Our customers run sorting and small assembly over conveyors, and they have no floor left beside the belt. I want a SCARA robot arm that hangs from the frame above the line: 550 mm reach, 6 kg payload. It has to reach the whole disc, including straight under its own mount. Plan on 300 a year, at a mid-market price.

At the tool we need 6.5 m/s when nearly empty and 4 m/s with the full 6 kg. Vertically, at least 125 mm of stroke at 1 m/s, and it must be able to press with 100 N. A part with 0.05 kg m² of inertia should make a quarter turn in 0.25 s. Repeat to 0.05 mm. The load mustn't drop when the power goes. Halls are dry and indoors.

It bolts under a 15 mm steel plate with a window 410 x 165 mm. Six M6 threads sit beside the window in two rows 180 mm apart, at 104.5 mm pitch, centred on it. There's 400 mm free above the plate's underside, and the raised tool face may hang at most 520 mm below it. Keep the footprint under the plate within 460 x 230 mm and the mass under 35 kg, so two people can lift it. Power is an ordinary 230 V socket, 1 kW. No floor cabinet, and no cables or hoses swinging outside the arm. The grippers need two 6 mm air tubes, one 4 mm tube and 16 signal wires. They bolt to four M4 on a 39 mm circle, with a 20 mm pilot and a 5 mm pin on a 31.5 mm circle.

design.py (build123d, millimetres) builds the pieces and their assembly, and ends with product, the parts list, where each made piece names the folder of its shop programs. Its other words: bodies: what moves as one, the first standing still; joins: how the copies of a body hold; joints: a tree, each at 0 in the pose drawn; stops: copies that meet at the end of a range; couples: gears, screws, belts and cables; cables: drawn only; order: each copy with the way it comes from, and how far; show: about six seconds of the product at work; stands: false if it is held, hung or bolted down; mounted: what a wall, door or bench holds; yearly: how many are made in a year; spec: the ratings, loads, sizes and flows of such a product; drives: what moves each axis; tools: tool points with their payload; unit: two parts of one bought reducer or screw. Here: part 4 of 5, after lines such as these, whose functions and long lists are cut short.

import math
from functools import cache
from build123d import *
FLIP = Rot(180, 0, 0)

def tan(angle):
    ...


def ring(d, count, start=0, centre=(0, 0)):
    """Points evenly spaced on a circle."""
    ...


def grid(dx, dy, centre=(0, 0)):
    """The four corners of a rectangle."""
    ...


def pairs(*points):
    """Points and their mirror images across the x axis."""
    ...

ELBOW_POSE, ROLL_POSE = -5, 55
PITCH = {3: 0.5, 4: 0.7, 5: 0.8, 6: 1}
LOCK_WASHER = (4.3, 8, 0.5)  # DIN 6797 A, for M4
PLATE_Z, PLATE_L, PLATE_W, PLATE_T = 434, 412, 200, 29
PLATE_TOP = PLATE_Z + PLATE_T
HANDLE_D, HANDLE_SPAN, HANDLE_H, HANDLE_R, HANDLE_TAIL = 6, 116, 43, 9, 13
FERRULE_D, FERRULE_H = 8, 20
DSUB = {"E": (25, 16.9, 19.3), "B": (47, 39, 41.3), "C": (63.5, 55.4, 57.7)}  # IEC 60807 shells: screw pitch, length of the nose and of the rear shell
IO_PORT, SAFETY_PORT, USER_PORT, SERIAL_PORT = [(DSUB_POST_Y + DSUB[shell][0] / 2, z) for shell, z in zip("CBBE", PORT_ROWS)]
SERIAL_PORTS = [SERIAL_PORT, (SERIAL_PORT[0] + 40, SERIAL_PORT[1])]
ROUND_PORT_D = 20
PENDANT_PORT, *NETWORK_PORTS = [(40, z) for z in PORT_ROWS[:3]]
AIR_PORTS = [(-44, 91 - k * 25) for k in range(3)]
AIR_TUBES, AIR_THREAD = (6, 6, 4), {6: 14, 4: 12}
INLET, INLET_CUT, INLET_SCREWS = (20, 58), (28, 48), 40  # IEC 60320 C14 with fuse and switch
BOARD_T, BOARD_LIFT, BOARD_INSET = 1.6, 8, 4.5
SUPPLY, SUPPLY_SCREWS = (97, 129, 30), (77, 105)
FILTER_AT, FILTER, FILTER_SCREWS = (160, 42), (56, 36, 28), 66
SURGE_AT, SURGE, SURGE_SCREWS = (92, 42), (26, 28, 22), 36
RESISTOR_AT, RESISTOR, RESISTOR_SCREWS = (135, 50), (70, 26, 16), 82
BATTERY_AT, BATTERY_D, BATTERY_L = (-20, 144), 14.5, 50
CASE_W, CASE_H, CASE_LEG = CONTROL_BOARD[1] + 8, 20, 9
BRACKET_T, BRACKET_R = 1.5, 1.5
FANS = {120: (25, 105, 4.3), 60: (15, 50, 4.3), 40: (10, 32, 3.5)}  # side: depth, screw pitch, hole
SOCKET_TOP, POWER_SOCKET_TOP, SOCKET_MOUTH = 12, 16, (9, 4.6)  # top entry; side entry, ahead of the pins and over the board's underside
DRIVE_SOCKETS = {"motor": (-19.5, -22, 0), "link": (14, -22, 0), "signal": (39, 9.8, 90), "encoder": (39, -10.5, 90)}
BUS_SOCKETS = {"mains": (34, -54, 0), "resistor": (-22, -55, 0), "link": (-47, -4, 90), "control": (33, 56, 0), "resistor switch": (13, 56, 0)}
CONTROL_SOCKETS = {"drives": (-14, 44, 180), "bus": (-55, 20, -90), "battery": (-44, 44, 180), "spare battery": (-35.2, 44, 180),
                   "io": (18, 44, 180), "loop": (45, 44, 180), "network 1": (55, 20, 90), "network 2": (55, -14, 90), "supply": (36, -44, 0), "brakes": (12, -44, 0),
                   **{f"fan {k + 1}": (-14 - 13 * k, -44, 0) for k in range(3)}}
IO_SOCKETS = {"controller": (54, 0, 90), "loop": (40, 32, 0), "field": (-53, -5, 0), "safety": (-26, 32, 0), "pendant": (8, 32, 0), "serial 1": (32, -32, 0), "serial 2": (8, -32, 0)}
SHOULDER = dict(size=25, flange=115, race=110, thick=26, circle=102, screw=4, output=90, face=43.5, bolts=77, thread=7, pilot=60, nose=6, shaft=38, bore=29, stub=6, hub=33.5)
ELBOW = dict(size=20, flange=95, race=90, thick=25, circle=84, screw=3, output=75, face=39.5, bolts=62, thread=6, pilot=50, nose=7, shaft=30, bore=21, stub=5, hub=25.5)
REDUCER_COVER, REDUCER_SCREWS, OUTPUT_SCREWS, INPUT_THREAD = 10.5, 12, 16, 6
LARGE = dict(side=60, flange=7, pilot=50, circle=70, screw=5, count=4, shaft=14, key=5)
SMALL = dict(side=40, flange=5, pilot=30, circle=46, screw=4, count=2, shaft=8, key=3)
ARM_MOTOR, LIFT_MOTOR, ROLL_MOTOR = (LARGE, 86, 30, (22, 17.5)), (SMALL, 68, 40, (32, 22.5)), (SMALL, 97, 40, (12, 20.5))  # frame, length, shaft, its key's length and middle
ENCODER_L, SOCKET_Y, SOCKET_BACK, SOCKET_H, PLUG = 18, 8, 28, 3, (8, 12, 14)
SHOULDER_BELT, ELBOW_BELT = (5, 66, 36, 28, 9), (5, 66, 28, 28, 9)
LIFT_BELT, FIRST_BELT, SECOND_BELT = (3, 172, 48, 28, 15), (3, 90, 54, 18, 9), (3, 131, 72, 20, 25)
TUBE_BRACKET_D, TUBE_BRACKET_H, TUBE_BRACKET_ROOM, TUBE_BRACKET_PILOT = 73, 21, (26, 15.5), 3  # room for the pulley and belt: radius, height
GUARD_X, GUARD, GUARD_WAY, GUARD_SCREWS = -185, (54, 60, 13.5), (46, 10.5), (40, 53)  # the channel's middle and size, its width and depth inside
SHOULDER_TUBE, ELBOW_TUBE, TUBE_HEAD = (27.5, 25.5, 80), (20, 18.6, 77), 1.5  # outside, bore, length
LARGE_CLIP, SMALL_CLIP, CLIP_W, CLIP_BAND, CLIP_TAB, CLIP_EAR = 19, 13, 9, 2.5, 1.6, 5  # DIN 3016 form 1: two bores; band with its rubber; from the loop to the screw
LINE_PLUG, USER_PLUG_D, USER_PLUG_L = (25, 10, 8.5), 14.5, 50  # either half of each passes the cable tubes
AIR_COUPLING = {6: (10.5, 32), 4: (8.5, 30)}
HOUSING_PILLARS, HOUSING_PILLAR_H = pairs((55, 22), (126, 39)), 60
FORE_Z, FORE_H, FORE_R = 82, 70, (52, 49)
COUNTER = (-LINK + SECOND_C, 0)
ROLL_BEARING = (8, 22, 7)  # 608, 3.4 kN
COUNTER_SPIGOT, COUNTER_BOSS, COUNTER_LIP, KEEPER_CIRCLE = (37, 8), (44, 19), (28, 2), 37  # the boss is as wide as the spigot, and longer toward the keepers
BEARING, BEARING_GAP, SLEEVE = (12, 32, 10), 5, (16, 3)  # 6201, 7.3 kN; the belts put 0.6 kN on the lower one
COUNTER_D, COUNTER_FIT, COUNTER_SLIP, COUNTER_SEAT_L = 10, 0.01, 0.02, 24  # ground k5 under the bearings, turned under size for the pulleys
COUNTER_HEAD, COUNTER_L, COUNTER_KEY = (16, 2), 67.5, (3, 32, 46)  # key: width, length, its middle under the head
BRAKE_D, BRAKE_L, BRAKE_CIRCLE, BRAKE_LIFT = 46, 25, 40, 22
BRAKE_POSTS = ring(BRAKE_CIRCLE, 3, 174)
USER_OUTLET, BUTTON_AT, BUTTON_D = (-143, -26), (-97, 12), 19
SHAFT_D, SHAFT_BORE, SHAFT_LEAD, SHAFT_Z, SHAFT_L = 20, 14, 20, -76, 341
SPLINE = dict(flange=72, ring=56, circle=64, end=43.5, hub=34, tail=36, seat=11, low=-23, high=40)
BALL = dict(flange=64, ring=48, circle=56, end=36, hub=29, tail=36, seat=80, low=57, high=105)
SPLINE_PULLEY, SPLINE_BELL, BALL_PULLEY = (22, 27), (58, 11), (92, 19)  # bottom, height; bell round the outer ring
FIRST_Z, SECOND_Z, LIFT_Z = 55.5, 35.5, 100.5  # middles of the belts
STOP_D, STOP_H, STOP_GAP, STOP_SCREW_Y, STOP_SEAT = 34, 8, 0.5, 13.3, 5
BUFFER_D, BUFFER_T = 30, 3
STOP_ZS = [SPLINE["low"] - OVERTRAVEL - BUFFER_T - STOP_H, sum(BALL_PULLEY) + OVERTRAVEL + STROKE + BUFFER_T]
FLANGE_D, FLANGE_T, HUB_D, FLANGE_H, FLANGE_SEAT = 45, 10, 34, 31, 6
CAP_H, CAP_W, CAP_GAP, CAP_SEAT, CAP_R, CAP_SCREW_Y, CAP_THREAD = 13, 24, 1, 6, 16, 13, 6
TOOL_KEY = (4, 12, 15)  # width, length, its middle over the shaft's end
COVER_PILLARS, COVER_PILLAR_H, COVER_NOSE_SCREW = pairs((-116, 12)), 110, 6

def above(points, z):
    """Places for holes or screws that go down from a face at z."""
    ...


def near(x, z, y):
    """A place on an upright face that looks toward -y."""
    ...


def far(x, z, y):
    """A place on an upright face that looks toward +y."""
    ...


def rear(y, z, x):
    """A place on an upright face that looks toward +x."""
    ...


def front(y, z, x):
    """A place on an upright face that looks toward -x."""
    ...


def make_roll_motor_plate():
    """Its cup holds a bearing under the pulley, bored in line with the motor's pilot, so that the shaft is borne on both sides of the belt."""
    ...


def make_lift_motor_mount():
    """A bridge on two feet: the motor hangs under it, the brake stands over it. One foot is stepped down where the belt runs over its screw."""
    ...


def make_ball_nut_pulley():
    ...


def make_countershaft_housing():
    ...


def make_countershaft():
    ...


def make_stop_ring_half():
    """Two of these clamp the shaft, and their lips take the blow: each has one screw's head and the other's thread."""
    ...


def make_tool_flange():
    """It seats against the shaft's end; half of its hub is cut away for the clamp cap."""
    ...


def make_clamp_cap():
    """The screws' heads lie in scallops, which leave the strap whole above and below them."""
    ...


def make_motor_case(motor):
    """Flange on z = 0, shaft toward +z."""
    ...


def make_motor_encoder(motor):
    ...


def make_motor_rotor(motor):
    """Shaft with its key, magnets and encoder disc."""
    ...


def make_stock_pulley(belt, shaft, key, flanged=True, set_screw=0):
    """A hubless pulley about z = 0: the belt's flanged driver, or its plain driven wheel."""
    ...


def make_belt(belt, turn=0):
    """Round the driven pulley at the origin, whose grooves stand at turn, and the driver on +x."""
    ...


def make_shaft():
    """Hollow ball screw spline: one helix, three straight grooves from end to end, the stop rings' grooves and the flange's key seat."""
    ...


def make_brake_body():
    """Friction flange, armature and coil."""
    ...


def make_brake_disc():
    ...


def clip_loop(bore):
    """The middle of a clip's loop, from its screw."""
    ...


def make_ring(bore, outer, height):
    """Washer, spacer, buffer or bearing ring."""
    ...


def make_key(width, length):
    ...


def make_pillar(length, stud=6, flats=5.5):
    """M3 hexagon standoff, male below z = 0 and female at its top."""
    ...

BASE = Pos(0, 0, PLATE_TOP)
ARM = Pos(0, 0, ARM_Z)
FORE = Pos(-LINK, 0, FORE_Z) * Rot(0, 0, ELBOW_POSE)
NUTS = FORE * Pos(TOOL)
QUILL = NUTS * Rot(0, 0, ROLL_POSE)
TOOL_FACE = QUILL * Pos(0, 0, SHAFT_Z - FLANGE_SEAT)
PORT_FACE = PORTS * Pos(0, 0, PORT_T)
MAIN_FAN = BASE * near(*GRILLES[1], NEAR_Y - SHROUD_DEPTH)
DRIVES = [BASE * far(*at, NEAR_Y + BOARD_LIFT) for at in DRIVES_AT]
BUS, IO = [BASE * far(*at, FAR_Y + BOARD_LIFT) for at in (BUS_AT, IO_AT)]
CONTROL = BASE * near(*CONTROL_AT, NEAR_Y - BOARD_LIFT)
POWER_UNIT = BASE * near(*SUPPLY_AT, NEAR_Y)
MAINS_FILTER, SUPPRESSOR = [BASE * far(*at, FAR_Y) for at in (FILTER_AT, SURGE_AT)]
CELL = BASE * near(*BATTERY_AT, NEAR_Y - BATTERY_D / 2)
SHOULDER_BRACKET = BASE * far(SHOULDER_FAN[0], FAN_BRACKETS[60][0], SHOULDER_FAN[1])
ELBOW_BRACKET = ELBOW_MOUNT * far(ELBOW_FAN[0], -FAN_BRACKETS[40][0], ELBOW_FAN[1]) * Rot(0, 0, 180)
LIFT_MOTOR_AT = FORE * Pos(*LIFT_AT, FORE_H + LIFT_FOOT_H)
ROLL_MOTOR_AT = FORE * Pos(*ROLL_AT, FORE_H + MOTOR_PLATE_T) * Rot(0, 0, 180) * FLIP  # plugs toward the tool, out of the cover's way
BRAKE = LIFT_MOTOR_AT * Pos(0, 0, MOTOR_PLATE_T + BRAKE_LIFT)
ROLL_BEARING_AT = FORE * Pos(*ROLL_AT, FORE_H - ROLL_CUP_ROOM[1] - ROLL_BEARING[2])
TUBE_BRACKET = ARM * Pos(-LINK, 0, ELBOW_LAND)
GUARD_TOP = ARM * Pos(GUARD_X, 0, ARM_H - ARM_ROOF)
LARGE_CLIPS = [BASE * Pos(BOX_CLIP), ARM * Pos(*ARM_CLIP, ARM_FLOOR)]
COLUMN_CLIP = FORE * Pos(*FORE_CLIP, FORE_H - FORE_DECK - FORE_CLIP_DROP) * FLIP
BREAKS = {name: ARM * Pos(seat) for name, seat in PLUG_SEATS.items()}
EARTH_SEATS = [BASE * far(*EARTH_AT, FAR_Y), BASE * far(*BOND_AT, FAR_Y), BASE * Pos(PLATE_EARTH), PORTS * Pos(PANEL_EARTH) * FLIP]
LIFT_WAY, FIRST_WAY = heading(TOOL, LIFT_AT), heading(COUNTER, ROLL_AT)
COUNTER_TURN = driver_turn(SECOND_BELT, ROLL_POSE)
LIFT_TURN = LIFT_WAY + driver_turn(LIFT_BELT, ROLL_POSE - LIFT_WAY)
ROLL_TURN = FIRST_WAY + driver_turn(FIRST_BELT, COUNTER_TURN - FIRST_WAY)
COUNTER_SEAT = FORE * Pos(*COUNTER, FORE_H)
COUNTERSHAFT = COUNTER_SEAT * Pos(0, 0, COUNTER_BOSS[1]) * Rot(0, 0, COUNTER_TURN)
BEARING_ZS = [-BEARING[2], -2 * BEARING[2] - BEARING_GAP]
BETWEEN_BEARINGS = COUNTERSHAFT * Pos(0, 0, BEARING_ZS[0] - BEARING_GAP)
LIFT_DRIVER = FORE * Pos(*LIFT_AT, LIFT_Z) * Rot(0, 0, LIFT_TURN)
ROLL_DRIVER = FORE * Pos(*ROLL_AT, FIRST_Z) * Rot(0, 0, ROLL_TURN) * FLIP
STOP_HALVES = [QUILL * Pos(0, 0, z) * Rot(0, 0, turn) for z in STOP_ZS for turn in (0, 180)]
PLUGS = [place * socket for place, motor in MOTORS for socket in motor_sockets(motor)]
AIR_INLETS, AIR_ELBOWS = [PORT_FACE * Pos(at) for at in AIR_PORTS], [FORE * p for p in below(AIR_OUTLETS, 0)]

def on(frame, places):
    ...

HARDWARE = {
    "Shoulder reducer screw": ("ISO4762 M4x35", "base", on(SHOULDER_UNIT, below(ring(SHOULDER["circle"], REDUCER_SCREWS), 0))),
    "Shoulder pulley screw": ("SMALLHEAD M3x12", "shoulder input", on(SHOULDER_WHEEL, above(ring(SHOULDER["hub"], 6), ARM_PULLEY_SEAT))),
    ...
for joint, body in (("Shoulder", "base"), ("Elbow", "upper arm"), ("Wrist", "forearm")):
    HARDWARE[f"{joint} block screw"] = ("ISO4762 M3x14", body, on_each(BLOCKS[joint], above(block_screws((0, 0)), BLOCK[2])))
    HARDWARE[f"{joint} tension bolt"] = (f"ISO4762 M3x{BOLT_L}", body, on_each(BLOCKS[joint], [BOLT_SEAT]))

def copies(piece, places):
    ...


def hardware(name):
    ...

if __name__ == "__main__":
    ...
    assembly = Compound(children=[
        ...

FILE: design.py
        QUILL * Pos(0, 0, BALL_PULLEY[0]) * make_ball_nut_pulley(),  # Ball nut pulley-1
        QUILL * Pos(0, 0, SHAFT_Z) * make_shaft(),  # Shaft-1
        *copies(make_stop_ring_half(), STOP_HALVES),  # Stop ring half
        *copies(make_ring(SHAFT_D + 0.2, BUFFER_D, BUFFER_T), [QUILL * Pos(0, 0, STOP_ZS[0] + STOP_H), QUILL * Pos(0, 0, STOP_ZS[1] - BUFFER_T)]),  # Buffer
        TOOL_FACE * make_tool_flange(),  # Tool flange-1
        TOOL_FACE * Pos(0, 0, FLANGE_H - CAP_H) * make_clamp_cap(),  # Clamp cap-1
        QUILL * Pos((SHAFT_D - TOOL_KEY[0]) / 2, 0, SHAFT_Z + TOOL_KEY[2]) * make_key(*TOOL_KEY[:2]),  # Flange key-1
        COUNTER_SEAT * make_countershaft_housing(),  # Countershaft housing-1
        COUNTERSHAFT * make_countershaft(),  # Countershaft-1
        *copies(make_ring(BEARING[0], 18.4, BEARING[2]), [COUNTERSHAFT * Pos(0, 0, z) for z in BEARING_ZS]),  # Bearing inner ring
        *copies(make_ring(18.6, *BEARING[1:]), [COUNTERSHAFT * Pos(0, 0, z) for z in BEARING_ZS]),  # Bearing outer ring
        COUNTERSHAFT * Pos(0, 0, BEARING_ZS[1] - SLEEVE[1]) * make_ring(COUNTER_D + 0.1, *SLEEVE),  # Spacer ring-1
        BETWEEN_BEARINGS * make_ring(BEARING[0] + 0.1, SLEEVE[0], BEARING_GAP),  # Inner spacer-1
        BETWEEN_BEARINGS * make_ring(COUNTER_LIP[0], BEARING[1] - 0.1, BEARING_GAP),  # Outer spacer-1
        COUNTERSHAFT * Pos(COUNTER_D / 2 - 0.6 * COUNTER_KEY[0], 0, -COUNTER_KEY[2]) * make_key(*COUNTER_KEY[:2]),  # Countershaft key-1
        FORE * Pos(*COUNTER, FIRST_Z) * Rot(0, 0, COUNTER_TURN) * make_stock_pulley(FIRST_BELT, COUNTER_D, COUNTER_KEY[0], False),  # Large counter pulley-1
        FORE * Pos(*COUNTER, SECOND_Z) * Rot(0, 0, COUNTER_TURN) * make_stock_pulley(SECOND_BELT, COUNTER_D, COUNTER_KEY[0]),  # Small counter pulley-1
        COUNTERSHAFT * Pos(0, 0, -COUNTER_L - 1.5) * make_ring(4.3, 16, 1),  # End washer-1
        NUTS * Pos(0, 0, SECOND_Z) * make_belt(SECOND_BELT, ROLL_POSE),  # Second roll belt-1
        FORE * Pos(*COUNTER, FIRST_Z) * Rot(0, 0, FIRST_WAY) * make_belt(FIRST_BELT, COUNTER_TURN - FIRST_WAY),  # First roll belt-1
        FORE * Pos(0, 0, FORE_H) * make_roll_motor_plate(),  # Roll motor plate-1
        ROLL_MOTOR_AT * make_motor_case(ROLL_MOTOR),  # Roll motor-1
        ROLL_MOTOR_AT * make_motor_encoder(ROLL_MOTOR),  # Roll motor encoder-1
        ROLL_MOTOR_AT * Rot(0, 0, 180 - ROLL_TURN) * make_motor_rotor(ROLL_MOTOR),  # Roll motor rotor-1
        ROLL_DRIVER * make_stock_pulley(FIRST_BELT, SMALL["shaft"], SMALL["key"], set_screw=3),  # Roll motor pulley-1
        ROLL_BEARING_AT * make_ring(ROLL_BEARING[0], 12.5, ROLL_BEARING[2]),  # Roll bearing inner ring-1
        ROLL_BEARING_AT * make_ring(12.7, *ROLL_BEARING[1:]),  # Roll bearing outer ring-1
        FORE * Pos(0, 0, FORE_H) * make_lift_motor_mount(),  # Lift motor mount-1
        LIFT_MOTOR_AT * make_motor_case(LIFT_MOTOR),  # Lift motor-1
        LIFT_MOTOR_AT * make_motor_encoder(LIFT_MOTOR),  # Lift motor encoder-1
        LIFT_MOTOR_AT * Rot(0, 0, LIFT_TURN) * make_motor_rotor(LIFT_MOTOR),  # Lift motor rotor-1
        LIFT_DRIVER * make_stock_pulley(LIFT_BELT, SMALL["shaft"], SMALL["key"], set_screw=3),  # Lift motor pulley-1
        NUTS * Pos(0, 0, LIFT_Z) * Rot(0, 0, LIFT_WAY) * make_belt(LIFT_BELT, ROLL_POSE - LIFT_WAY),  # Lift belt-1
        *copies(make_pillar(BRAKE_LIFT), on(BRAKE, above(BRAKE_POSTS, -BRAKE_LIFT))),  # Brake standoff
        BRAKE * make_brake_body(),  # Lift brake-1
        BRAKE * Rot(0, 0, LIFT_TURN) * make_brake_disc(),  # Lift brake disc-1
        *hardware("Shoulder reducer screw"),  # Shoulder reducer screw
        *hardware("Shoulder pulley screw"),  # Shoulder pulley screw
        *hardware("Deck screw"),  # Deck screw
        *hardware("Shoulder motor screw"),  # Shoulder motor screw
        *hardware("Shoulder set screw"),  # Shoulder set screw
        *hardware("Shoulder plate washer"),  # Shoulder plate washer
        *hardware("Shoulder plate screw"),  # Shoulder plate screw
        *hardware("Shoulder bracket screw"),  # Shoulder bracket screw
        *hardware("Shoulder fan nut"),  # Shoulder fan nut
        *hardware("Shoulder fan screw"),  # Shoulder fan screw
        *hardware("Resistor screw"),  # Resistor screw
        *hardware("Box clip screw"),  # Box clip screw
        *hardware("Foot nut"),  # Foot nut
        *hardware("Earth nut"),  # Earth nut
        *hardware("Earth screw"),  # Earth screw
        *hardware("Earth stud"),  # Earth stud
        *hardware("Earth stud nut"),  # Earth stud nut
        *hardware("Near standoff"),  # Near standoff
        *hardware("Far standoff"),  # Far standoff
        *hardware("Sink screw"),  # Sink screw
        *hardware("Module screw"),  # Module screw
        *hardware("Board screw"),  # Board screw
        *hardware("Case screw"),  # Case screw
        *hardware("Supply screw"),  # Supply screw
        *hardware("Filter nut"),  # Filter nut
        *hardware("Filter washer"),  # Filter washer
        *hardware("Filter screw"),  # Filter screw
        *hardware("Shroud screw"),  # Shroud screw
        *hardware("Supply fan nut"),  # Supply fan nut
        *hardware("Supply fan screw"),  # Supply fan screw
        *hardware("Post stud"),  # Post stud
        *hardware("Chassis screw"),  # Chassis screw
        *hardware("Frame screw"),  # Frame screw
        *hardware("Handle washer"),  # Handle washer
        *hardware("Handle nut"),  # Handle nut
        *hardware("Connector panel screw"),  # Connector panel screw
        *hardware("Jack nut"),  # Jack nut
        *hardware("Inlet nut"),  # Inlet nut
        *hardware("Inlet screw"),  # Inlet screw
        *hardware("Near panel screw"),  # Near panel screw
        *hardware("Far panel screw"),  # Far panel screw
        *hardware("Shoulder dowel"),  # Shoulder dowel
        *hardware("Shoulder output screw"),  # Shoulder output screw
        *hardware("Elbow reducer screw"),  # Elbow reducer screw
        *hardware("Elbow pulley screw"),  # Elbow pulley screw
        *hardware("Elbow motor screw"),  # Elbow motor screw
        *hardware("Elbow set screw"),  # Elbow set screw
        *hardware("Elbow plate washer"),  # Elbow plate washer
        *hardware("Elbow plate screw"),  # Elbow plate screw
        *hardware("Tube bracket screw"),  # Tube bracket screw
        *hardware("Guard screw"),  # Guard screw
        *hardware("Arm clip screw"),  # Arm clip screw
        *hardware("Arm clip nut"),  # Arm clip nut
        *hardware("Elbow fan nut"),  # Elbow fan nut
        *hardware("Elbow fan screw"),  # Elbow fan screw
        *hardware("Housing screw"),  # Housing screw
        *hardware("Top lid screw"),  # Top lid screw
        *hardware("Low lid screw"),  # Low lid screw
        *hardware("Elbow dowel"),  # Elbow dowel
        *hardware("Column dowel"),  # Column dowel
        *hardware("Elbow output screw"),  # Elbow output screw
        *hardware("Hub screw"),  # Hub screw
        *hardware("Forearm clip screw"),  # Forearm clip screw
        *hardware("Column screw"),  # Column screw
        *hardware("Spline nut screw"),  # Spline nut screw
        *hardware("Spline pulley screw"),  # Spline pulley screw
        *hardware("Nut bracket screw"),  # Nut bracket screw
        *hardware("Ball nut screw"),  # Ball nut screw
        *hardware("Ball pulley screw"),  # Ball pulley screw
        *hardware("Keeper washer"),  # Keeper washer
        *hardware("Keeper screw"),  # Keeper screw
        *hardware("Countershaft screw"),  # Countershaft screw
        *hardware("Roll motor screw"),  # Roll motor screw
        *hardware("Roll set screw"),  # Roll set screw
        *hardware("Lift motor screw"),  # Lift motor screw
        *hardware("Lift set screw"),  # Lift set screw
        *hardware("Wrist plate washer"),  # Wrist plate washer
        *hardware("Wrist plate screw"),  # Wrist plate screw
        *hardware("Lift mount screw"),  # Lift mount screw
        *hardware("Brake screw"),  # Brake screw
        *hardware("Stop ring screw"),  # Stop ring screw
        *hardware("Clamp screw"),  # Clamp screw
        *hardware("Cover screw"),  # Cover screw
        *hardware("Nose screw"),  # Nose screw
        *hardware("Spline cover screw"),  # Spline cover screw
        *hardware("Outlet nut"),  # Outlet nut
        *hardware("Bottom panel screw"),  # Bottom panel screw
        *hardware("Shoulder block screw"),  # Shoulder block screw
        *hardware("Shoulder tension bolt"),  # Shoulder tension bolt
        *hardware("Elbow block screw"),  # Elbow block screw
        *hardware("Elbow tension bolt"),  # Elbow tension bolt
        *hardware("Wrist block screw"),  # Wrist block screw
        *hardware("Wrist tension bolt"),  # Wrist tension bolt
    ])

# ======== Harness
# Every lead is a PUR-jacketed torsion cable, rated 360 degrees a metre. Motor leads are 600 V cable with a screen on earth; encoder and user leads have screens of their own.
# Shoulder: the bundle is clipped to the plate and to the arm's floor; between the clips it stands in a free loop 745 long, and 225 degrees twist it by 300 a metre.
# Elbow: between the guard's clamp and the forearm the lines are heat-set to a coil of 2.5 turns or more, which opens from 36 to 48 across and closes to 29, in a lined bore of 57.
# The forearm's nine lines part in the upper arm, over the low lid. They are threaded through the elbow's tube from below, plugs first and air tubes last;
# parted there, their ends pass through the elbow's belt, which is changed with column and forearm in place. The others are threaded down from the box, small plugs first.
BEND = 3.2  # radius, in cable diameters
POWER, SIGNAL, SMALL_LEAD, AIR, EARTH = "orange rubber", "grey rubber", "black rubber", "blue plastic", "green rubber"
PAIR = ("red rubber", "black rubber")  # two single leads side by side
RESISTOR_END = BASE * Pos(RESISTOR_AT) * front(0, RESISTOR[2] - 5, -RESISTOR[0] / 2)
LOOP_X, LOOP_TOP, LOOP_SWAY, LOOP_R = 64, 276, (150, 62), 28  # in the box: its second leg, its top, the heights between which it crosses to the shoulder's axis, its bends
COIL_D, COIL_PITCH, COIL_TOP, COIL_STEP = 36, 53, 199, 45  # in the column: its top is over the forearm's underside; degrees from point to point


def top_socket(board_at, socket, top=SOCKET_TOP):
    return board_at * Pos(*socket[:2], top)


def bus_power(name):
    return top_socket(BUS, BUS_SOCKETS[name], POWER_SOCKET_TOP)


def control(name):
    x, y, turn = CONTROL_SOCKETS[name]
    return CONTROL * Pos(x, y, SOCKET_MOUTH[1]) * Rot(0, 0, turn) * near(0, 0, -SOCKET_MOUTH[0])


def drive(k, name, pin=0):
    """pin: off the socket's middle, where two cables share a plug."""
    x, y, turn = DRIVE_SOCKETS[name]
    return DRIVES[k - 1] * Pos(x, y, POWER_SOCKET_TOP if name in ("motor", "link") else SOCKET_TOP) * Rot(0, 0, turn) * Pos(pin, 0)


def back_of(place, depth, x=0, y=0):
    return place * Pos(x, y, -depth) * FLIP


def port(centre, depth, x=0, y=0):
    return back_of(PORT_FACE * Pos(centre), depth, x, y)


def plug(k, side=far, x=0):
    """A motor plug's gland: toward the motor's flange, or with near toward its encoder."""
    return PLUGS[k - 1] * side(x, PLUG[0] / 2, PLUG[2] / 2 * (1 if side is far else -1))


def terminal(k):
    return POWER_UNIT * Pos(9.5 * (k - 4), 9 - SUPPLY[1] / 2, 18)


def fan_lead(place, size):
    return place * rear(0, FANS[size][0] / 2, size / 2)


def lug(k, turn):
    """The barrel of a ring terminal on an earth screw; the terminals are left undrawn"""
    return EARTH_SEATS[k - 1] * Rot(0, 0, turn) * rear(0, 2, LOCK_WASHER[1] / 2)


def button(turn):
    """Its tags stand out sideways, away from the belt above it."""
    return FORE * Pos(BUTTON_AT) * Rot(0, 0, turn) * rear(0, 20, BUTTON_D / 2)


# Each cable: diameter, sheath, its two ends
CABLES = {
    "first air": (6, AIR, port(AIR_PORTS[0], 18), back_of(AIR_ELBOWS[0], 18)),
    "second air": (6, AIR, port(AIR_PORTS[1], 18), back_of(AIR_ELBOWS[1], 18)),
    "third air": (4, AIR, port(AIR_PORTS[2], 18), back_of(AIR_ELBOWS[2], 18)),
    "user": (5, SIGNAL, port(USER_PORT, 10), FORE * Pos(USER_OUTLET) * rear(0, 7, DSUB["B"][1] / 2)),
    "lift power": (4.5, POWER, drive(3, "motor"), plug(5, near)),
    "roll power": (4.5, POWER, drive(4, "motor"), plug(7, near, -2)),
    "lift encoder": (4, SIGNAL, drive(3, "encoder"), plug(6, near)),
    "roll encoder": (4, SIGNAL, drive(4, "encoder"), plug(8, near)),
    "brakes": (3.5, SMALL_LEAD, control("brakes"), button(35)),
    "elbow power": (5.5, POWER, drive(2, "motor"), plug(3)),
    "elbow encoder": (4, SIGNAL, drive(2, "encoder"), plug(4)),
    "elbow fan": (2, PAIR, control("fan 3"), fan_lead(ELBOW_BRACKET * Pos(0, 0, BRACKET_T), 40)),
    "shoulder power": (5.5, POWER, drive(1, "motor"), plug(1, near)),
    "shoulder encoder": (3.5, SIGNAL, drive(1, "encoder"), plug(2, near)),
    "mains": (6, SMALL_LEAD, port(INLET, 20, 0, 10), MAINS_FILTER * Pos(-18, 0, FILTER[2])),
    "earth": (3, EARTH, port(INLET, 20, 0, -10), lug(1, 0)),
    "plate bond": (3, EARTH, lug(2, 60), lug(3, 180)),
    "panel bond": (3, EARTH, lug(2, 170), lug(4, 180)),
    "filtered mains": (6, SMALL_LEAD, MAINS_FILTER * Pos(18, 0, FILTER[2]), SUPPRESSOR * Pos(-5, -6, SURGE[2])),
    "bus mains": (6, SMALL_LEAD, SUPPRESSOR * Pos(5, 7, SURGE[2]), bus_power("mains")),
    "supply mains": (5, SMALL_LEAD, SUPPRESSOR * Pos(6, -6, SURGE[2]), terminal(2)),
    "24 V": (4, SMALL_LEAD, terminal(6), control("supply")),
    "resistor": (4, POWER, bus_power("resistor"), RESISTOR_END * Pos(4, 0)),
    "resistor switch": (2, PAIR, top_socket(BUS, BUS_SOCKETS["resistor switch"]), RESISTOR_END * Pos(-7, 0)),
    "link 4": (5, POWER, bus_power("link"), drive(4, "link", 4)),
    **{f"link {a}": (5, POWER, drive(b, "link", -4), drive(a, "link", 4)) for a, b in ((3, 4), (2, 3), (1, 2))},
    "CAN 2": (4, SIGNAL, control("drives"), drive(2, "signal", -3)),
    **{f"CAN {a}": (4, SIGNAL, drive(b, "signal", 3), drive(a, "signal", -3)) for a, b in ((3, 2), (4, 3), (1, 4))},
    "stop loop": (4, SIGNAL, control("loop"), top_socket(IO, IO_SOCKETS["loop"])),
    "stop relays": (4, SMALL_LEAD, control("bus"), top_socket(BUS, BUS_SOCKETS["control"])),
    "io": (4, SIGNAL, control("io"), top_socket(IO, IO_SOCKETS["controller"])),
    "field": (6, SIGNAL, top_socket(IO, IO_SOCKETS["field"]), port(IO_PORT, 10)),
    "safety": (4, SIGNAL, top_socket(IO, IO_SOCKETS["safety"]), port(SAFETY_PORT, 10)),
    "pendant": (5, SIGNAL, top_socket(IO, IO_SOCKETS["pendant"]), port(PENDANT_PORT, 16)),
    **{f"serial {k}": (3, SIGNAL, top_socket(IO, IO_SOCKETS[f"serial {k}"]), port(SERIAL_PORTS[k - 1], 10)) for k in (1, 2)},
    **{f"network {k}": (3.5, SIGNAL, control(f"network {k}"), port(NETWORK_PORTS[k - 1], 16)) for k in (1, 2)},
    "battery": (2, PAIR, CELL * rear(0, 0, BATTERY_L / 2), control("battery")),
    "supply fan": (2, PAIR, control("fan 1"), fan_lead(MAIN_FAN * Rot(0, 0, 180), 120)),
    "shoulder fan": (2, PAIR, control("fan 2"), fan_lead(SHOULDER_BRACKET * Pos(0, 0, BRACKET_T) * Rot(0, 0, 180), 60)),
    "lift brake": (2, PAIR, button(-10), BRAKE * rear(0, BRAKE_L - 8, BRAKE_D / 2)),
    "roll brake": (2, PAIR, button(10), plug(7, near, 3)),
}

# Where each line lies: across the shoulder's bundle; across the guard; across the elbow's tube; its coil's first angle and steps; across the forearm's clip
LANES = {
    "first air": [(-5.9, -2.7), -13, (4.7, -3.9), (10, 20)],
    "second air": [(-5.6, 3.4), -19.4, (-1.2, -5.9), (321, 20)],
    "third air": [(-2.2, 7.2), -7.5, (-5.9, -3.8), (278, 20)],
    "user": [(6.7, -2.2), 15.9, (2.4, 6.1), (132, 22), (3.4, 2.2)],
    "lift power": [(1.2, 4.5), 2, (6.7, 1.2), (55, 24), (-1.9, 3.8)],
    "roll power": [(-1.4, 0.1), -2.9, (-6.8, 0.6), (240, 20), (2.4, -3.5)],
    "lift encoder": [(3, 0.5), 6.6, (2.3, 1.4), (92, 23), (-4.5, 0.2)],
    "roll encoder": [(6.6, 2.4), 11, (-5.2, 4.7), (203, 21), (-2, -3.6)],
    "brakes": [(5.1, 5.9), 20.6, (-2, 7), (169, 21), (-0.4, 0)],
    "elbow power": [(-1.5, -6.6)],
    "elbow encoder": [(2.3, -3.6)],
    "elbow fan": [(5.6, -6.5)],
}

# Its free runs from one held stretch to the next: straight out, corners in that link's own coordinates, straight in
RUNS = {
    "first air": [(9, 23), (3, (-67, -10, 16), 11), (6, 6), (6, (-235, -5, 46), 35), (7, 21), (9, 3)],
    "second air": [(6, (138, -69, 20), 3), (7, 8), (2, (-148, -20, 45), 1), (23, 30), (7, 20), (16, 4)],
    "third air": [(2, (184, -38, 38), (127, -48, 29), 6), (3, 12), (2, 12), (3, (-235, -9, 34), (-276, -17, 56), 6), (3, 11), (7, (-12, 22, 50), 1)],
    "user": [(13, 73), (2, (-62, 9, 18), 8), (7, 7), (4, 19), (5, 17), (10, 7), (7, (-54, 6, 36), (-70, 13, 13), (-109, -25, 10), 2)],
    "lift power": [(30, (222, 5, 180), (197, -41, 120), (147, -35, 32), 8), (5, 8), (1, 1), (1, 16), (4, 12), (8, 2), (11, (-54, 8, 24), 16)],
    "roll power": [(18, (87, 25, 157), (102, -68, 132), 20), (6, 6), (3, 3), (3, (-227, -2, 40), (-254, 21, 45), 25), (5, 18), (6, 10),
                   (8, (-62, -14, 60), (-38, 2, 88), (-64, -2, 177), 28)],
    "lift encoder": [(13, (167, 31, 159), (158, -44, 139), 19), (4, 6), (3, 3), (2, (-226, 8, 47), 22), (6, 12), (3, (-8, 31, 44), 5), (16, (-43, 23, 3), 7)],
    "roll encoder": [(9, (59, 58, 173), (55, -33, 64), 57), (2, (-62, 9, 24), 10), (1, 1), (2, (-246, 13, 35), (-304, 54, 76), 7), (3, 11), (3, (-9, 17, 51), 1),
                     (16, (-48, -1, 67), (-47, 20, 177), 27)],
    "brakes": [(8, (202, -32, -3), (120, -44, 54), 11), (5, 21), (1, 1), (1, (-264, 21, 50), 7), (3, 8), (18, (-7, 19, 45), 2), (5, (-50, 8, 48), (-51, -9, 34), 11)],
    "elbow power": [(17, (195, 41, 173), (215, 22, 170), (201, -40, 115), (129, -56, 2), 2), (7, (-73, -5, 20), 61)],
    "elbow encoder": [(93, (101, -40, 139), (133, -59, 10), 2), (1, 60)],
    "elbow fan": [(7, 13), (1, (-137, 11, 17), (-142, 11, 0), 7)],
    "shoulder power": [(26, 12)],
    "shoulder encoder": [(18, 8)],
    "mains": [(11, (188, 47, 91), 20)],
    "earth": [(6, (198, 36, 25), 19)],
    "plate bond": [(8, (141, 7, 13), 6)],
    "panel bond": [(3, (210, 5, 3), 24)],
    "filtered mains": [(40, 10)],
    "bus mains": [(25, 22)],
    "supply mains": [(37, 26)],
    "24 V": [(14, (120, -21, 34), 29)],
    "resistor": [(17, (43, 41, 63), 7)],
    "resistor switch": [(45, 4)],
    "link 4": [(22, 19)],
    "link 3": [(22, 20)],
    "link 2": [(23, 18)],
    "link 1": [(34, 17)],
    "CAN 2": [(7, 49)],
    "CAN 3": [(13, 14)],
    "CAN 4": [(13, 13)],
    "CAN 1": [(15, 13)],
    "stop loop": [(17, 25)],
    "stop relays": [(8, (-17, 60, 200), 39)],
    "io": [(15, (101, 38, 140), 13)],
    "field": [(32, (206, 21, 174), 17)],
    "safety": [(23, (206, 7, 170), 8)],
    "pendant": [(16, 18)],
    "serial 1": [(11, (200, 22, 90), 7)],
    "serial 2": [(13, (186, 25, 102), 15)],
    "network 1": [(11, 11)],
    "network 2": [(11, 11)],
    "battery": [(5, 6)],
    "supply fan": [(18, (64, -30, 59), 6)],
    "shoulder fan": [(8, (59, -3, 27), 37)],
    "lift brake": [(28, (-36, -14, 105), 8)],
    "roll brake": [(49, (-55, 41, 175), 23)],
}
LINKS = {"base": BASE, "upper arm": ARM, "forearm": FORE}
BREAK_LENGTHS = {"first air": AIR_COUPLING[6][1], "second air": AIR_COUPLING[6][1], "third air": AIR_COUPLING[4][1], "user": USER_PLUG_L}


def bent(corners, radius):
    """Points and directions along a line whose corners are rounded."""
    ways = [(b - a).normalized() for a, b in zip(corners, corners[1:])]
    stops = [(corners[0], ways[0])]
    for corner, a, b in zip(corners[1:], ways, ways[1:]):
        half = a.get_angle(b) / 2
        if half > 1:
            reach, crown = radius * tan(half), radius / math.cos(math.radians(half)) - radius
            stops += [(corner - a * reach, a), *[(corner + (b - a).normalized() * crown, (a + b).normalized())] * (half > 20), (corner + b * reach, b)]
    stops.append((corners[-1], ways[-1]))
    return [stop for k, stop in enumerate(stops) if k in (0, len(stops) - 1) or min((stop[0] - other[0]).length for other in (stops[k - 1], stops[-1])) > 1.5]


def straight(link, place, length):
    """A held stretch about a place, toward its -x."""
    return [(link, (place * Pos(side * length / 2, 0)).position, -place.x_axis.direction) for side in (1, -1)]


def shoulder_loop(lane):
    """From the clip on the plate, over the loop and down the tube to the clip in the arm. The line keeps its place in the bundle round each bend."""
    first, last = [(clip * clip_loop(LARGE_CLIP) * Pos(side * CLIP_W / 2, 0)).position for clip, side in zip(LARGE_CLIPS, (1, -1))]
    top, (high, low) = PLATE_TOP + LOOP_TOP, [PLATE_TOP + z for z in LOOP_SWAY]
    corners = [(LOOP_X, first.Y, first.Z), (LOOP_X, first.Y, top), (0, first.Y, top), (0, first.Y, high), (0, 0, low), (0, 0, last.Z)]
    stops, offset, before = [], Vector(0, *lane), Vector(-1, 0, 0)
    for point, way in bent([first, *map(Vector, corners), last], LOOP_R):
        offset, before = offset - (before + way) * (offset.dot(way) / (1 + before.dot(way))), way
        stops.append(("base" if point.Z > PLATE_Z else "upper arm", point + offset, way))
    return stops


def elbow_tube(lane):
    return [("upper arm", (TUBE_BRACKET * Pos(*lane, TUBE_BRACKET_H + z)).position, Vector(0, 0, -1)) for z in (TUBE_HEAD, -ELBOW_TUBE[2])]


def coil(start, steps):
    """One line's turns, from the top down."""
    lean = math.degrees(math.atan2(COIL_PITCH, math.pi * COIL_D))
    places = [FORE * Rot(0, 0, start + k * COIL_STEP) * Pos(COIL_D / 2, 0, COIL_TOP - COIL_PITCH * k * COIL_STEP / 360) * Rot(-lean, 0, 0) for k in range(steps + 1)]
    return [("forearm", place.position, place.y_axis.direction) for place in places]


def courses(name):
    """The held stretches of a cable, or of the two cables of a line that parts at a plug."""
    d, _, start, end = CABLES[name]
    links = ["forearm"] * 2 if name.endswith(" brake") else ["base", "forearm" if name in BREAKS else "upper arm" if name in LANES else "base"]
    first, last = [[(link, place.position, place.z_axis.direction * way)] for link, place, way in zip(links, (start, end), (1, -1))]
    if name not in BREAKS:
        return [[first, *[shoulder_loop(lane) for lane in LANES.get(name, [])], last]]
    bundle, across, tube, turns, *clipped = LANES[name]
    plug_in, plug_out = straight("upper arm", BREAKS[name], BREAK_LENGTHS.get(name, LINE_PLUG[0]))
    guard = straight("upper arm", GUARD_TOP * Pos(0, across, d / 2 - GUARD_WAY[1]), GUARD[0])
    clips = [straight("forearm", COLUMN_CLIP * clip_loop(SMALL_CLIP) * Pos(0, *lane), CLIP_W) for lane in clipped]
    return [[first, shoulder_loop(bundle), [plug_in]], [[plug_out], guard, elbow_tube(tube), coil(*turns), *clips, last]]


def leads(name):
    (d, finish), runs, found = CABLES[name][:2], iter(RUNS[name]), []
    for stops, *stretches in courses(name):
        for stretch, (out, *corners, into) in zip(stretches, runs):
            (_, a, away), (link, b, onward) = stops[-1], stretch[0]
            run = bent([a, a + away * out, *[(LINKS[link] * Pos(corner)).position for corner in corners], b - onward * into, b], BEND * d)
            stops = stops + [(link, *stop) for stop in run[1:-1]] + stretch
        for side, colour in zip((-1, 1), PAIR) if finish == PAIR else [(0, finish)]:
            through = [[link, [round(v, 2) for v in point + way.cross(Vector(2, 3, 5)).normalized() * side * d / 4], [round(v, 4) for v in way]] for link, point, way in stops]
            found.append({"d": d / 2 if side else d, "finish": colour, "through": through})
    return found


HARNESS = [lead for name in CABLES for lead in leads(name)]


# ======== Product
def each(name, first=1, last=None):
    """Names of copies: all of a standard part, or first to last of any piece."""
    return [f"{name}-{k}" for k in range(first, (last or len(HARDWARE[name][2])) + 1)]


def one(*names):
    return [f"{name}-1" for name in names]


def made(folder, material, finish):
    return {"folder": folder, "material": material, "finish": finish}


def bought(name, material, finish, grams, *threads):
    return {"bought": name, "material": material, "finish": finish, "grams": grams, **({"threads": [t for group in threads for t in group]} if threads else {})}


def tapped(points, d, start, end, pitch=None, male=False):
    return [{"male": male, "d": d, "pitch": pitch or PITCH[d], "from": [x, y, start], "to": [x, y, end]} for x, y in points]


def threaded(d, start, end, pitch=None, male=False):
    return tapped([(0, 0)], d, start, end, pitch, male)


def pillar(length, grams, stud=6, name="hexagon standoff"):
    return bought(f"{name} M3 x {length}, male and female", "brass", "nickel", grams, threaded(3, 0, -stud, male=True), threaded(3, length, max(length - 8, 1)))


def set_screw_hole(d, shaft, length):
    return [{"male": False, "d": d, "pitch": PITCH[d], "from": [0, shaft / 2, 0], "to": [0, shaft / 2 + length, 0]}]


def reducer(joint, unit, name, grams):
    face, low = unit["face"], -unit["stub"]
    return {f"{joint} flexspline": bought(name, "alloy steel", "bright steel", grams[0]),
            f"{joint} reducer": bought(name, "alloy steel", "dark grey steel", grams[1], tapped(ring(unit["bolts"], OUTPUT_SCREWS), unit["screw"], face, face - unit["thread"])),
            f"{joint} wave generator": bought(name, "alloy steel", "bright steel", grams[2], tapped(ring(unit["hub"], 6), 3, low, low + INPUT_THREAD))}


def servo(piece, name, grams):
    return {piece: bought(name, "steel and copper in aluminium", "black paint", grams[0]), f"{piece} encoder": bought(name, "PBT", "dark grey plastic", grams[1]),
            f"{piece} rotor": bought(name, "steel", "bright steel", grams[2])}


def fan(piece, name, grams):
    return {piece: bought(name, "PBT-GF30", "black plastic", grams[0]), f"{piece} rotor": bought(name, "PBT-GF30", "dark grey plastic", grams[1])}


def timing_belt(belt, grams):
    return bought(f"timing belt {belt[0]}GT, {belt[4]} wide, endless, {belt[0] * belt[1]} long, {belt[1]} teeth", "rubber CR with glass cords", "black rubber", grams)


def plating(name, standard):
    """The screws that carry the arm are black, class 12.9. Screws that join metal to metal on the arms and the drives go in with medium threadlocker.
    Those of the three moulded covers go in dry, at 0.4 N m on their bushes: threadlocker crazes PC-ABS."""
    if any(word in name for word in ("reducer screw", "output screw", "Hub screw", "Column screw", "Stop ring screw", "set screw")):
        return "blackened steel"
    return {"CLINCH": "zinc steel", "STANDOFF": "zinc steel", "STUD": "zinc steel"}.get(standard.split()[0], "stainless steel")


def put(names, way, travel):
    return {"put": names if isinstance(names, list) else [names], "from": list(way), "travel": travel}


def fit(name, travel, first=1, last=None):
    """Standard parts that come in along their own axes."""
    return put(each(name, first, last), HARDWARE[name][2][first - 1].z_axis.direction, travel)


def looped(belt):
    """A belt is sprung over its flanged pulley."""
    return {"put": [belt], "in_place": "opened"}


def group(name, *steps):
    return {"group": name, "steps": [step for item in steps for step in (item if isinstance(item, list) else [item])]}


def along(place, axis="z", sign=1):
    return list(getattr(place, f"{axis}_axis").direction * sign)


def at(place):
    return list(place.position)


def hinge(name, parent, body, place, **more):
    return {"name": name, "type": "hinge", "on": parent, "moves": body, "at": at(place), "axis": [0, 0, 1], **more}


def tensioner(joint, block, k=1, way=(0, 0, 1)):
    """One tension block with its screw, built aside."""
    return [group(f"{joint} tensioner {k}", {"put": [f"Tension block-{block}"]}, fit(f"{joint} tension bolt", 20, k, k)), put(f"@{joint} tensioner {k}", way, 120)]


def plug_in(first):
    return put(each("Motor plug", first, first + 1), along(PLUGS[first - 1]), 5)


ABOVE, BELOW, NEAR, FAR, REAR, FRONT = (0, 0, 1), (0, 0, -1), (0, -1, 0), (0, 1, 0), (1, 0, 0), (-1, 0, 0)
ALU, SHEET_ALU, CAST_ALU, STEEL, STAINLESS, ZINC_SHEET = "aluminium 6061-T6", "aluminium 5052-H32", "aluminium A356", "steel C45", "stainless steel 304", "galvanised steel DX51D"
TOUGH_STEEL = "alloy steel 42CrMo4"  # bought quenched and tempered
WHITE, BLUE, SHELL = "#d9d9d9 paint", "#2574a4 paint", "#dcdcdc plastic"
SCREW_SPLINE = "ball screw spline 20 x 20, hollow, 341 long, with two ring grooves and a key seat, rotary ball nut and rotary spline nut"
BRAKE_UNIT = "spring-applied brake 0.5 N m, 24 V 7 W, bore 8, 46 x 25, with flange"
CLIP = "rubber-lined P-clip DIN 3016, {} x 9, hole 3.4"
UNION = {tube: f"push-in bulkhead union for {tube} mm tube" for tube in AIR_THREAD}

PIECES = {
    "Mounting plate": made("mounting_plate", ALU, "#e2e2e2 paint"),
    "Base frame": made("base_frame", CAST_ALU, WHITE),
    "Near panel": made("near_panel", SHEET_ALU, WHITE),
    "Far panel": made("far_panel", SHEET_ALU, WHITE),
    "Handle": {**made("handle", STAINLESS, "stainless steel"), "threads": tapped(pairs((0, HANDLE_SPAN / 2)), HANDLE_D, -HANDLE_TAIL, FERRULE_H, male=True)},
    "Ferrule": {**made("ferrule", "stainless steel 303", "stainless steel"), "threads": threaded(HANDLE_D, 0, FERRULE_H)},
    "Connector panel": made("connector_panel", "steel DC01", WHITE),
    "Chassis": made("chassis", ZINC_SHEET, "zinc steel"),
    "Centre post": made("centre_post", ALU, "aluminium"),
    "Heat sink": made("heat_sink", "aluminium 6063-T6", "aluminium"),
    "Fan shroud": made("fan_shroud", ZINC_SHEET, "zinc steel"),
    "Controller case": made("controller_case", ZINC_SHEET, "zinc steel"),
    "Shoulder fan bracket": made("shoulder_fan_bracket", ZINC_SHEET, "zinc steel"),
    "Elbow fan bracket": made("elbow_fan_bracket", ZINC_SHEET, "zinc steel"),
    "Drive board": made("drive_board", "FR4", "green"),
    "Bus board": made("bus_board", "FR4", "green"),
    "Controller board": made("controller_board", "FR4", "green"),
    "IO board": made("io_board", "FR4", "green"),
    "Drive deck": made("drive_deck", ALU, "aluminium"),
    "Arm motor plate": made("arm_motor_plate", ALU, "aluminium"),
    "Elbow motor mount": made("elbow_motor_mount", ALU, "aluminium"),
    "Tension block": made("tension_block", ALU, "aluminium"),
    "Shoulder pulley": made("shoulder_pulley", ALU, "grey anodised aluminium"),
    "Elbow pulley": made("elbow_pulley", ALU, "grey anodised aluminium"),
    "Shoulder tube": made("shoulder_tube", "stainless steel 303", "stainless steel"),
    "Elbow tube": made("elbow_tube", "stainless steel 303", "stainless steel"),
    "Tube bracket": made("tube_bracket", ALU, "aluminium"),
    "Upper arm": made("upper_arm", CAST_ALU, BLUE),
    "Top lid": made("top_lid", SHEET_ALU, BLUE),
    "Low lid": made("low_lid", SHEET_ALU, BLUE),
    "Elbow housing": made("elbow_housing", "PC-ABS", SHELL),
    "Column hub": made("column_hub", ALU, "aluminium"),
    "Column": made("column", ALU, "#d2d2d2 paint"),
    "Forearm": made("forearm", CAST_ALU, BLUE),
    "Forearm cover": made("forearm_cover", "PC-ABS", SHELL),
    "Spline cover": made("spline_cover", "PC-ABS", SHELL),
    "Bottom panel": made("bottom_panel", SHEET_ALU, BLUE),
    "Ball nut bracket": made("ball_nut_bracket", ALU, "aluminium"),
    "Spline pulley": made("spline_pulley", ALU, "grey anodised aluminium"),
    "Ball nut pulley": made("ball_nut_pulley", ALU, "grey anodised aluminium"),
    "Countershaft housing": made("countershaft_housing", ALU, "aluminium"),
    "Countershaft": made("countershaft", STEEL, "blackened steel"),
    "Roll motor plate": made("roll_motor_plate", ALU, "aluminium"),
    "Lift motor mount": made("lift_motor_mount", ALU, "aluminium"),
    "Stop ring half": made("stop_ring_half", TOUGH_STEEL, "nickel"),
    "Tool flange": made("tool_flange", STEEL, "nickel"),
    "Clamp cap": made("clamp_cap", TOUGH_STEEL, "nickel"),
    "Belt guard": made("belt_guard", ALU, "aluminium"),
    **reducer("Shoulder", SHOULDER, "strain wave reducer SHF-25-50-2UH, hat type, hollow, 39 N m, 258 N m of tilt", (1080, 760, 260)),
    **reducer("Elbow", ELBOW, "strain wave reducer SHF-20-50-2UH, hat type, hollow, 25 N m, 187 N m of tilt", (720, 480, 180)),
    **servo("Arm motor", "AC servo motor 230 V 400 W, 1.27 N m, 6000 rpm, flange 60, multi-turn absolute encoder", (820, 80, 300)),
    **servo("Lift motor", "AC servo motor 230 V 100 W, 0.32 N m, 6000 rpm, flange 40, shaft 8 x 40, multi-turn absolute encoder", (320, 40, 90)),
    **servo("Roll motor", "AC servo motor 230 V 100 W, 0.32 N m, 6000 rpm, flange 40, shaft 8 x 40, 24 V brake, multi-turn absolute encoder", (470, 40, 146)),
    "Motor plug": bought("keyed servo motor plug", "PBT", "black plastic", 5),
    "Arm motor pulley": bought("timing pulley 5GT, 28 teeth, 9 mm belt, bore 14, keyway", ALU, "aluminium", 45, set_screw_hole(4, LARGE["shaft"], 12)),
    "Lift motor pulley": bought("timing pulley 3GT, 28 teeth, 15 mm belt, bore 8, keyway", ALU, "aluminium", 23, set_screw_hole(3, SMALL["shaft"], 8)),
    "Roll motor pulley": bought("timing pulley 3GT, 18 teeth, 9 mm belt, bore 8, keyway", STEEL, "blackened steel", 15, set_screw_hole(3, SMALL["shaft"], 3)),
    "Large counter pulley": bought("timing pulley 3GT, 54 teeth, 9 mm belt, bore 10, keyway", ALU, "aluminium", 54),
    "Small counter pulley": bought("timing pulley 3GT, 20 teeth, 25 mm belt, bore 10, keyway", STEEL, "blackened steel", 35),
    "Shoulder belt": timing_belt(SHOULDER_BELT, 12),
    "Elbow belt": timing_belt(ELBOW_BELT, 12),
    "Lift belt": timing_belt(LIFT_BELT, 19),
    "First roll belt": timing_belt(FIRST_BELT, 6),
    "Second roll belt": timing_belt(SECOND_BELT, 25),
    "Shaft": bought(SCREW_SPLINE, "hardened steel", "dark grey steel", 410),
    "Spline nut ring": bought(SCREW_SPLINE, "bearing steel", "bright steel", 155),
    "Spline nut bearing": bought(SCREW_SPLINE, "bearing steel balls in a brass cage", "brass", 15),
    "Spline nut": bought(SCREW_SPLINE, "bearing steel", "bright steel", 470, tapped(ring(SPLINE["hub"], 6), 4, SPLINE["high"] - SPLINE["seat"], SPLINE["high"] - SPLINE["seat"] - 8)),
    "Ball nut ring": bought(SCREW_SPLINE, "bearing steel", "bright steel", 135),
    "Ball nut bearing": bought(SCREW_SPLINE, "bearing steel balls in a brass cage", "brass", 15),
    "Ball nut": bought(SCREW_SPLINE, "bearing steel", "bright steel", 290, tapped(ring(BALL["hub"], 6), 3, BALL["high"] - BALL["seat"], BALL["high"] - BALL["seat"] - 6)),
    "Lift brake": bought(BRAKE_UNIT, "mild steel S235", "zinc steel", 210),
    "Lift brake disc": bought(BRAKE_UNIT, "steel hub with linings", "black linings", 13),
    "Buffer": bought("urethane washer 20 x 30 x 3", "TPU", "amber plastic", 1.4),
    "Bearing inner ring": {"bought": "BEARING 6201"},
    "Bearing outer ring": {"bought": "BEARING 6201"},
    "Roll bearing inner ring": {"bought": "BEARING 608"},
    "Roll bearing outer ring": {"bought": "BEARING 608"},
    "Spacer ring": bought("spacer ring 10 x 16 x 3", "steel", "bright steel", 2.8),
    "Inner spacer": bought("spacer ring 12 x 16 x 5", "steel", "bright steel", 3.4),
    "Outer spacer": bought("spacer ring 28 x 32 x 5", "steel", "bright steel", 7.2),
    "Earth washer": bought("toothed lock washer DIN 6797 A 4.3", "spring steel", "zinc steel", 0.1),
    "End washer": bought("mudguard washer 4.3 x 16 x 1", "steel", "zinc steel", 1.5),
    "Countershaft key": bought("parallel key DIN 6885 A 3 x 3 x 32", STEEL, "bright steel", 2.2),
    "Flange key": bought("parallel key DIN 6885 A 4 x 4 x 12", STEEL, "bright steel", 1.4),
    "Deck spacer": bought("aluminium spacer 5.5 x 10 x 26", ALU, "aluminium", 3.8),
    "Clip spacer": bought("aluminium round spacer M3 x 6, plain, outside 6", ALU, "aluminium", 0.3),
    "Cover bush": bought("flanged compression limiter M3, 4.2 x 2.5, flange 6.6", "brass", "nickel", 0.2),
    "Nose sleeve": bought("countersunk compression limiter M3, 4.9 x 2.7, head 8.4", "brass", "nickel", 0.3),
    "Drive standoff": pillar(BOARD_LIFT, 1.7),
    "Case standoff": pillar(CASE_H, 4.3),
    "Brake standoff": pillar(BRAKE_LIFT, 4.7),
    "Housing pillar": pillar(HOUSING_PILLAR_H, 13),
    "Cover pillar": pillar(COVER_PILLAR_H, 24),
    "Jack post": pillar(5, 0.9, 6, "D-sub jack post"),
    **fan("Supply fan", "axial fan 120 x 120 x 25, 24 V 4 W", (100, 70)),
    **fan("Shoulder fan", "axial fan 60 x 60 x 15, 24 V 2 W", (22, 14)),
    **fan("Elbow fan", "axial fan 40 x 40 x 10, 24 V 1.2 W", (8, 6)),
    "Power supply": bought("enclosed power supply 230 V to 24 V 108 W, with fuse", "aluminium", "aluminium", 340, tapped(grid(*SUPPLY_SCREWS), 3, 0, 4)),
    "Mains filter": bought("mains filter 250 V 10 A", "steel", "nickel", 160),
    "Surge suppressor": bought("surge suppressor 275 V 5 kA", "PBT-GF30 V0", "black plastic", 30),
    "Braking resistor": bought("braking resistor 100 ohm 60 W, aluminium case, with thermal switch that opens at 150 C", "aluminium", "gold anodised aluminium", 70),
    "Power module": bought("three-phase IGBT power module 600 V 10 A", "epoxy and copper", "black plastic", 7),
    "Battery": bought("lithium thionyl chloride cell ER14505 3.6 V, not rechargeable, with lead and plug", "steel", "purple plastic", 19),
    "Cable tie": {**bought("cable tie 2.5 x 100", "PA6", "white plastic", 0.2), "flexible": True},
    "Elbow pad": bought("self-adhesive sponge pad 50 x 45 x 8", "silicone foam", "white rubber", 5),
    "Column liner": bought("PTFE sleeve 58 x 0.5, cut to length", "PTFE", "white plastic", 29),
    "Large clip": bought(CLIP.format(LARGE_CLIP), "stainless steel", "stainless steel", 7),
    "Small clip": bought(CLIP.format(SMALL_CLIP), "stainless steel", "stainless steel", 5),
    "Power plug": bought("in-line plug and socket, 6 poles at 3 mm, 600 V 5 A, keyed and latched", "PA6 V0", "black plastic", 3),
    "Signal plug": bought("in-line plug and socket, 8 poles at 2 mm, 250 V 3 A, keyed and latched", "PA6 V0", "white plastic", 2.5),
    "Large air coupling": bought("push-in straight union for 6 mm tube", "PBT and brass", "light grey plastic", 3.5),
    "Small air coupling": bought("push-in straight union for 4 mm tube", "PBT and brass", "light grey plastic", 2.5),
    "IO socket": bought("D-sub socket, 62 pins, shell C", "steel", "nickel", 18),
    "Safety socket": bought("D-sub socket, 44 pins, shell B", "steel", "nickel", 13),
    "User socket": bought("D-sub socket, 25 pins, shell B", "steel", "dark grey steel", 12),
    "User plug": bought("in-line plug and socket M12, 17 pins, keyed", "PA6 and brass", "black plastic", 22),
    "Serial socket": bought("D-sub socket, 9 pins, shell E", "steel", "nickel", 6),
    "Pendant socket": bought("circular socket, 19 pins, M20", "brass", "nickel", 30, threaded(ROUND_PORT_D, 0, -16, 1, True)),
    "Network socket": bought("RJ45 bulkhead socket, M20", "PA6", "black plastic", 12, threaded(ROUND_PORT_D, 0, -16, 1, True)),
    "Socket nut": bought("panel nut M20 x 1", "brass", "nickel", 6, threaded(ROUND_PORT_D, 0, 4, 1)),
    "Mains inlet": bought("IEC appliance inlet C14 with T10A fuse and two-pole switch, 250 V 10 A", "PA6 V0", "black plastic", 30),
    "Large air union": bought(UNION[6], "brass", "nickel", 18, threaded(AIR_THREAD[6], 0, -10, 1, True)),
    "Small air union": bought(UNION[4], "brass", "nickel", 13, threaded(AIR_THREAD[4], 0, -10, 1, True)),
    "Large release ring": bought(UNION[6], "acetal (POM)", "dark grey plastic", 0.2),
    "Small release ring": bought(UNION[4], "acetal (POM)", "dark grey plastic", 0.1),
    "Large air elbow": bought("push-in bulkhead elbow for 6 mm tube", "PBT and brass", "light grey plastic", 16, threaded(AIR_THREAD[6], 0, -10, 1, True)),
    "Small air elbow": bought("push-in bulkhead elbow for 4 mm tube", "PBT and brass", "light grey plastic", 12, threaded(AIR_THREAD[4], 0, -10, 1, True)),
    "Large air nut": bought("panel nut M14 x 1", "brass", "nickel", 2.4, threaded(AIR_THREAD[6], 0, 3, 1)),
    "Small air nut": bought("panel nut M12 x 1", "brass", "nickel", 2, threaded(AIR_THREAD[4], 0, 3, 1)),
    "Brake button": bought("two-pole panel push button 19 mm, momentary, 24 V 2 A, with 30 mm cap", "PA6", "dark grey plastic", 16, threaded(BUTTON_D, 0, -24, 1, True)),
    "Button nut": bought("panel nut M19 x 1", "brass", "nickel", 3.4, threaded(BUTTON_D, 0, 3, 1)),
    **{name: {"bought": standard, "finish": plating(name, standard)} for name, (standard, _, _) in HARDWARE.items()},
    **{f"{joint} pulley screw": bought("small-head socket screw M3 x 12, head 4.5", "alloy steel", "blackened steel", 0.8, threaded(3, 0, -12, male=True)) for joint in ("Shoulder", "Elbow")},
    **{f"{joint} dowel": bought("diamond locating pin 4 x 10: shank 4 m6, relieved head 3.97, hardened and ground", "alloy steel", "bright steel", 0.8) for joint in ("Shoulder", "Elbow", "Column")},
}

IN_LINE = [*one("User plug", "Small air coupling"), *each("Large air coupling", 1, 2), *each("Power plug", 1, 2), *each("Signal plug", 1, 3)]
BODIES = {
    "base": [],
    "shoulder rotor": one("Arm motor rotor", "Arm motor pulley"),
    "shoulder input": one("Shoulder wave generator", "Shoulder pulley"),
    "upper arm": [*one("Shoulder reducer", "Upper arm", "Top lid", "Low lid", "Elbow flexspline", "Elbow belt", "Tube bracket", "Belt guard", "Elbow tube", "Elbow fan bracket", "Elbow fan",
                       "Elbow fan rotor", "Elbow housing", "Elbow motor mount", "Elbow pad"), "Arm motor-2", "Arm motor encoder-2", "Tension block-2", *each("Motor plug", 3, 4),
                  *each("Housing pillar", 1, 4), *each("Cover bush", 1, 4), "Large clip-2", *IN_LINE],
    "elbow rotor": ["Arm motor rotor-2", "Arm motor pulley-2"],
    "elbow input": one("Elbow wave generator", "Elbow pulley"),
    "forearm": [*one("Elbow reducer", "Column hub", "Column", "Column liner", "Forearm", "Forearm cover", "Spline cover", "Bottom panel", "Brake button", "Button nut", "Small air elbow", "Spline nut ring",
                     "Spline nut bearing", "Ball nut bracket", "Ball nut ring", "Ball nut bearing", "Countershaft housing", "Second roll belt", "First roll belt", "Lift belt", "Roll motor plate", "Roll motor",
                     "Roll motor encoder", "Lift motor mount", "Lift motor", "Lift motor encoder", "Lift brake", "Outer spacer"), "User socket-2", "Small air nut-2", *each("Large air elbow", 1, 2),
                *each("Large air nut", 3, 4), *each("Jack post", 11, 12), *each("Cover pillar", 1, 2), *each("Bearing outer ring", 1, 2), *each("Brake standoff", 1, 3),
                *each("Tension block", 3, 5), *each("Motor plug", 5, 8), *each("Cover bush", 5, 10), *one("Nose sleeve", "Small clip", "Clip spacer", "Roll bearing outer ring")],
    "roll rotor": one("Roll motor rotor", "Roll motor pulley", "Roll bearing inner ring"),
    "countershaft": [*one("Countershaft", "Countershaft key", "Large counter pulley", "Small counter pulley", "End washer", "Inner spacer", "Spacer ring"), *each("Bearing inner ring", 1, 2)],
    "spline nut": one("Spline nut", "Spline pulley"),
    "lift rotor": one("Lift motor rotor", "Lift motor pulley", "Lift brake disc"),
    "ball nut": one("Ball nut", "Ball nut pulley"),
    "quill": [*one("Shaft", "Tool flange", "Clamp cap", "Flange key"), *each("Stop ring half", 1, 4), *each("Buffer", 1, 2)],
}
for name, (_, body, _) in HARDWARE.items():
    BODIES[body] += each(name)

SHOULDER_STEPS = [
    {"put": one("Mounting plate")},
    put(one("Shoulder reducer", "Shoulder flexspline", "Shoulder wave generator"), ABOVE, 60), fit("Shoulder reducer screw", 40),
    put("Shoulder pulley-1", ABOVE, 20), fit("Shoulder pulley screw", 20), put("Shoulder belt-1", ABOVE, 20), put(each("Deck spacer", 1, 6), ABOVE, 30),
    group("shoulder motor", {"put": one("Arm motor plate")}, put(one("Arm motor", "Arm motor encoder", "Arm motor rotor"), ABOVE, 40), fit("Shoulder motor screw", 100),
          put("Arm motor pulley-1", BELOW, 30), fit("Shoulder set screw", 40)),
    group("deck", {"put": one("Drive deck")}, put("Shoulder tube-1", ABOVE, 90)), put("@deck", ABOVE, 90), fit("Deck screw", 60),
    # The belt's free end is hooked over the motor's pulley through the open side under the deck
    put("@shoulder motor", ABOVE, 30), fit("Shoulder plate washer", 100), fit("Shoulder plate screw", 110),
    *tensioner("Shoulder", 1), fit("Shoulder block screw", 110), plug_in(1),
    group("shoulder bracket", {"put": one("Shoulder fan bracket")}, fit("Shoulder fan nut", 20)),
    put("@shoulder bracket", ABOVE, 130), fit("Shoulder bracket screw", 130), put(one("Shoulder fan", "Shoulder fan rotor"), FAR, 50), fit("Shoulder fan screw", 50),
    put("Braking resistor-1", ABOVE, 40), fit("Resistor screw", 40), put("Earth washer-3", ABOVE, 20), fit("Earth screw", 20, 3),
]
CHASSIS_STEPS = [
    *[group(f"drive {k}", {"put": [f"Drive board-{k}"]}, put(f"Power module-{k}", NEAR, 20)) for k in (1, 2, 3, 4)],
    group("shroud", {"put": one("Fan shroud")}, fit("Supply fan nut", 20)),
    group("drives", {"put": one("Heat sink")}, put(each("Drive standoff", 1, 16), FAR, 20), [put(f"@drive {k}", FAR, 30) for k in (1, 2, 3, 4)],
          fit("Module screw", 40), fit("Board screw", 20, 1, 16), put("@shroud", NEAR, 50), fit("Shroud screw", 20, 1, 2), fit("Shroud screw", 20, 3),
          put(one("Supply fan", "Supply fan rotor"), NEAR, 20), fit("Supply fan screw", 40)),
    group("chassis", {"put": one("Chassis")}, fit("Foot nut", 20), fit("Earth nut", 20), fit("Filter nut", 20), put(each("Near standoff"), FAR, 20), put(each("Far standoff"), NEAR, 20),
          put(each("Earth washer", 1, 2), FAR, 20), fit("Earth screw", 20, 1, 2), put("@drives", NEAR, 40), fit("Sink screw", 30), put("Power supply-1", NEAR, 70), fit("Supply screw", 30),
          put(one("Mains filter", "Surge suppressor"), FAR, 30), fit("Filter washer", 50), fit("Filter screw", 50), put(one("Bus board", "IO board"), FAR, 40), fit("Board screw", 50, 17),
          put("Controller board-1", NEAR, 70), put(each("Case standoff", 1, 4), NEAR, 70), put("Controller case-1", NEAR, 70), fit("Case screw", 50),
          put("Battery-1", NEAR, 70), {"put": each("Cable tie", 1, 2), "in_place": "tied"},
          group("far post", {"put": ["Centre post-2"]}, put("Post stud-1", NEAR, 20)), put("@far post", FAR, 60), put("Centre post-1", NEAR, 70)),
    put("@chassis", ABOVE, 200), fit("Chassis screw", 50), put("Large clip-1", NEAR, 40), fit("Box clip screw", 20),
    group("connectors", {"put": one("Connector panel")}, fit("Inlet nut", 20), put("Earth stud-1", REAR, 20), put("Earth washer-4", FRONT, 20), fit("Earth stud nut", 20),
          put([*one("IO socket", "Safety socket", "User socket", "Pendant socket", "Mains inlet"), *each("Serial socket", 1, 2), *each("Network socket", 1, 2)], REAR, 30),
          *[put([f"{size} air union-{k}", f"{size} release ring-{k}"], REAR, 30) for size, k in (("Large", 1), ("Large", 2), ("Small", 1))],
          put(each("Jack post", 1, 10), REAR, 20), fit("Jack nut", 20), fit("Inlet screw", 20), put([*each("Socket nut", 1, 3), *each("Large air nut", 1, 2), "Small air nut-1"], FRONT, 30)),
    group("handles", {"put": each("Handle", 1, 1)}, put(each("Ferrule", 1, 2), BELOW, 40)),
    group("rear handle", {"put": each("Handle", 2, 2)}, put(each("Ferrule", 3, 4), BELOW, 40)),
    group("frame", {"put": one("Base frame")}, put("@handles", ABOVE, 20), put("@rear handle", ABOVE, 20), fit("Handle washer", 20), fit("Handle nut", 20)),
    put("@frame", ABOVE, 320), fit("Frame screw", 50), put("@connectors", REAR, 50), fit("Connector panel screw", 30),
    put("Near panel-1", NEAR, 40), fit("Near panel screw", 40), put("Far panel-1", FAR, 40), fit("Far panel screw", 40),
]
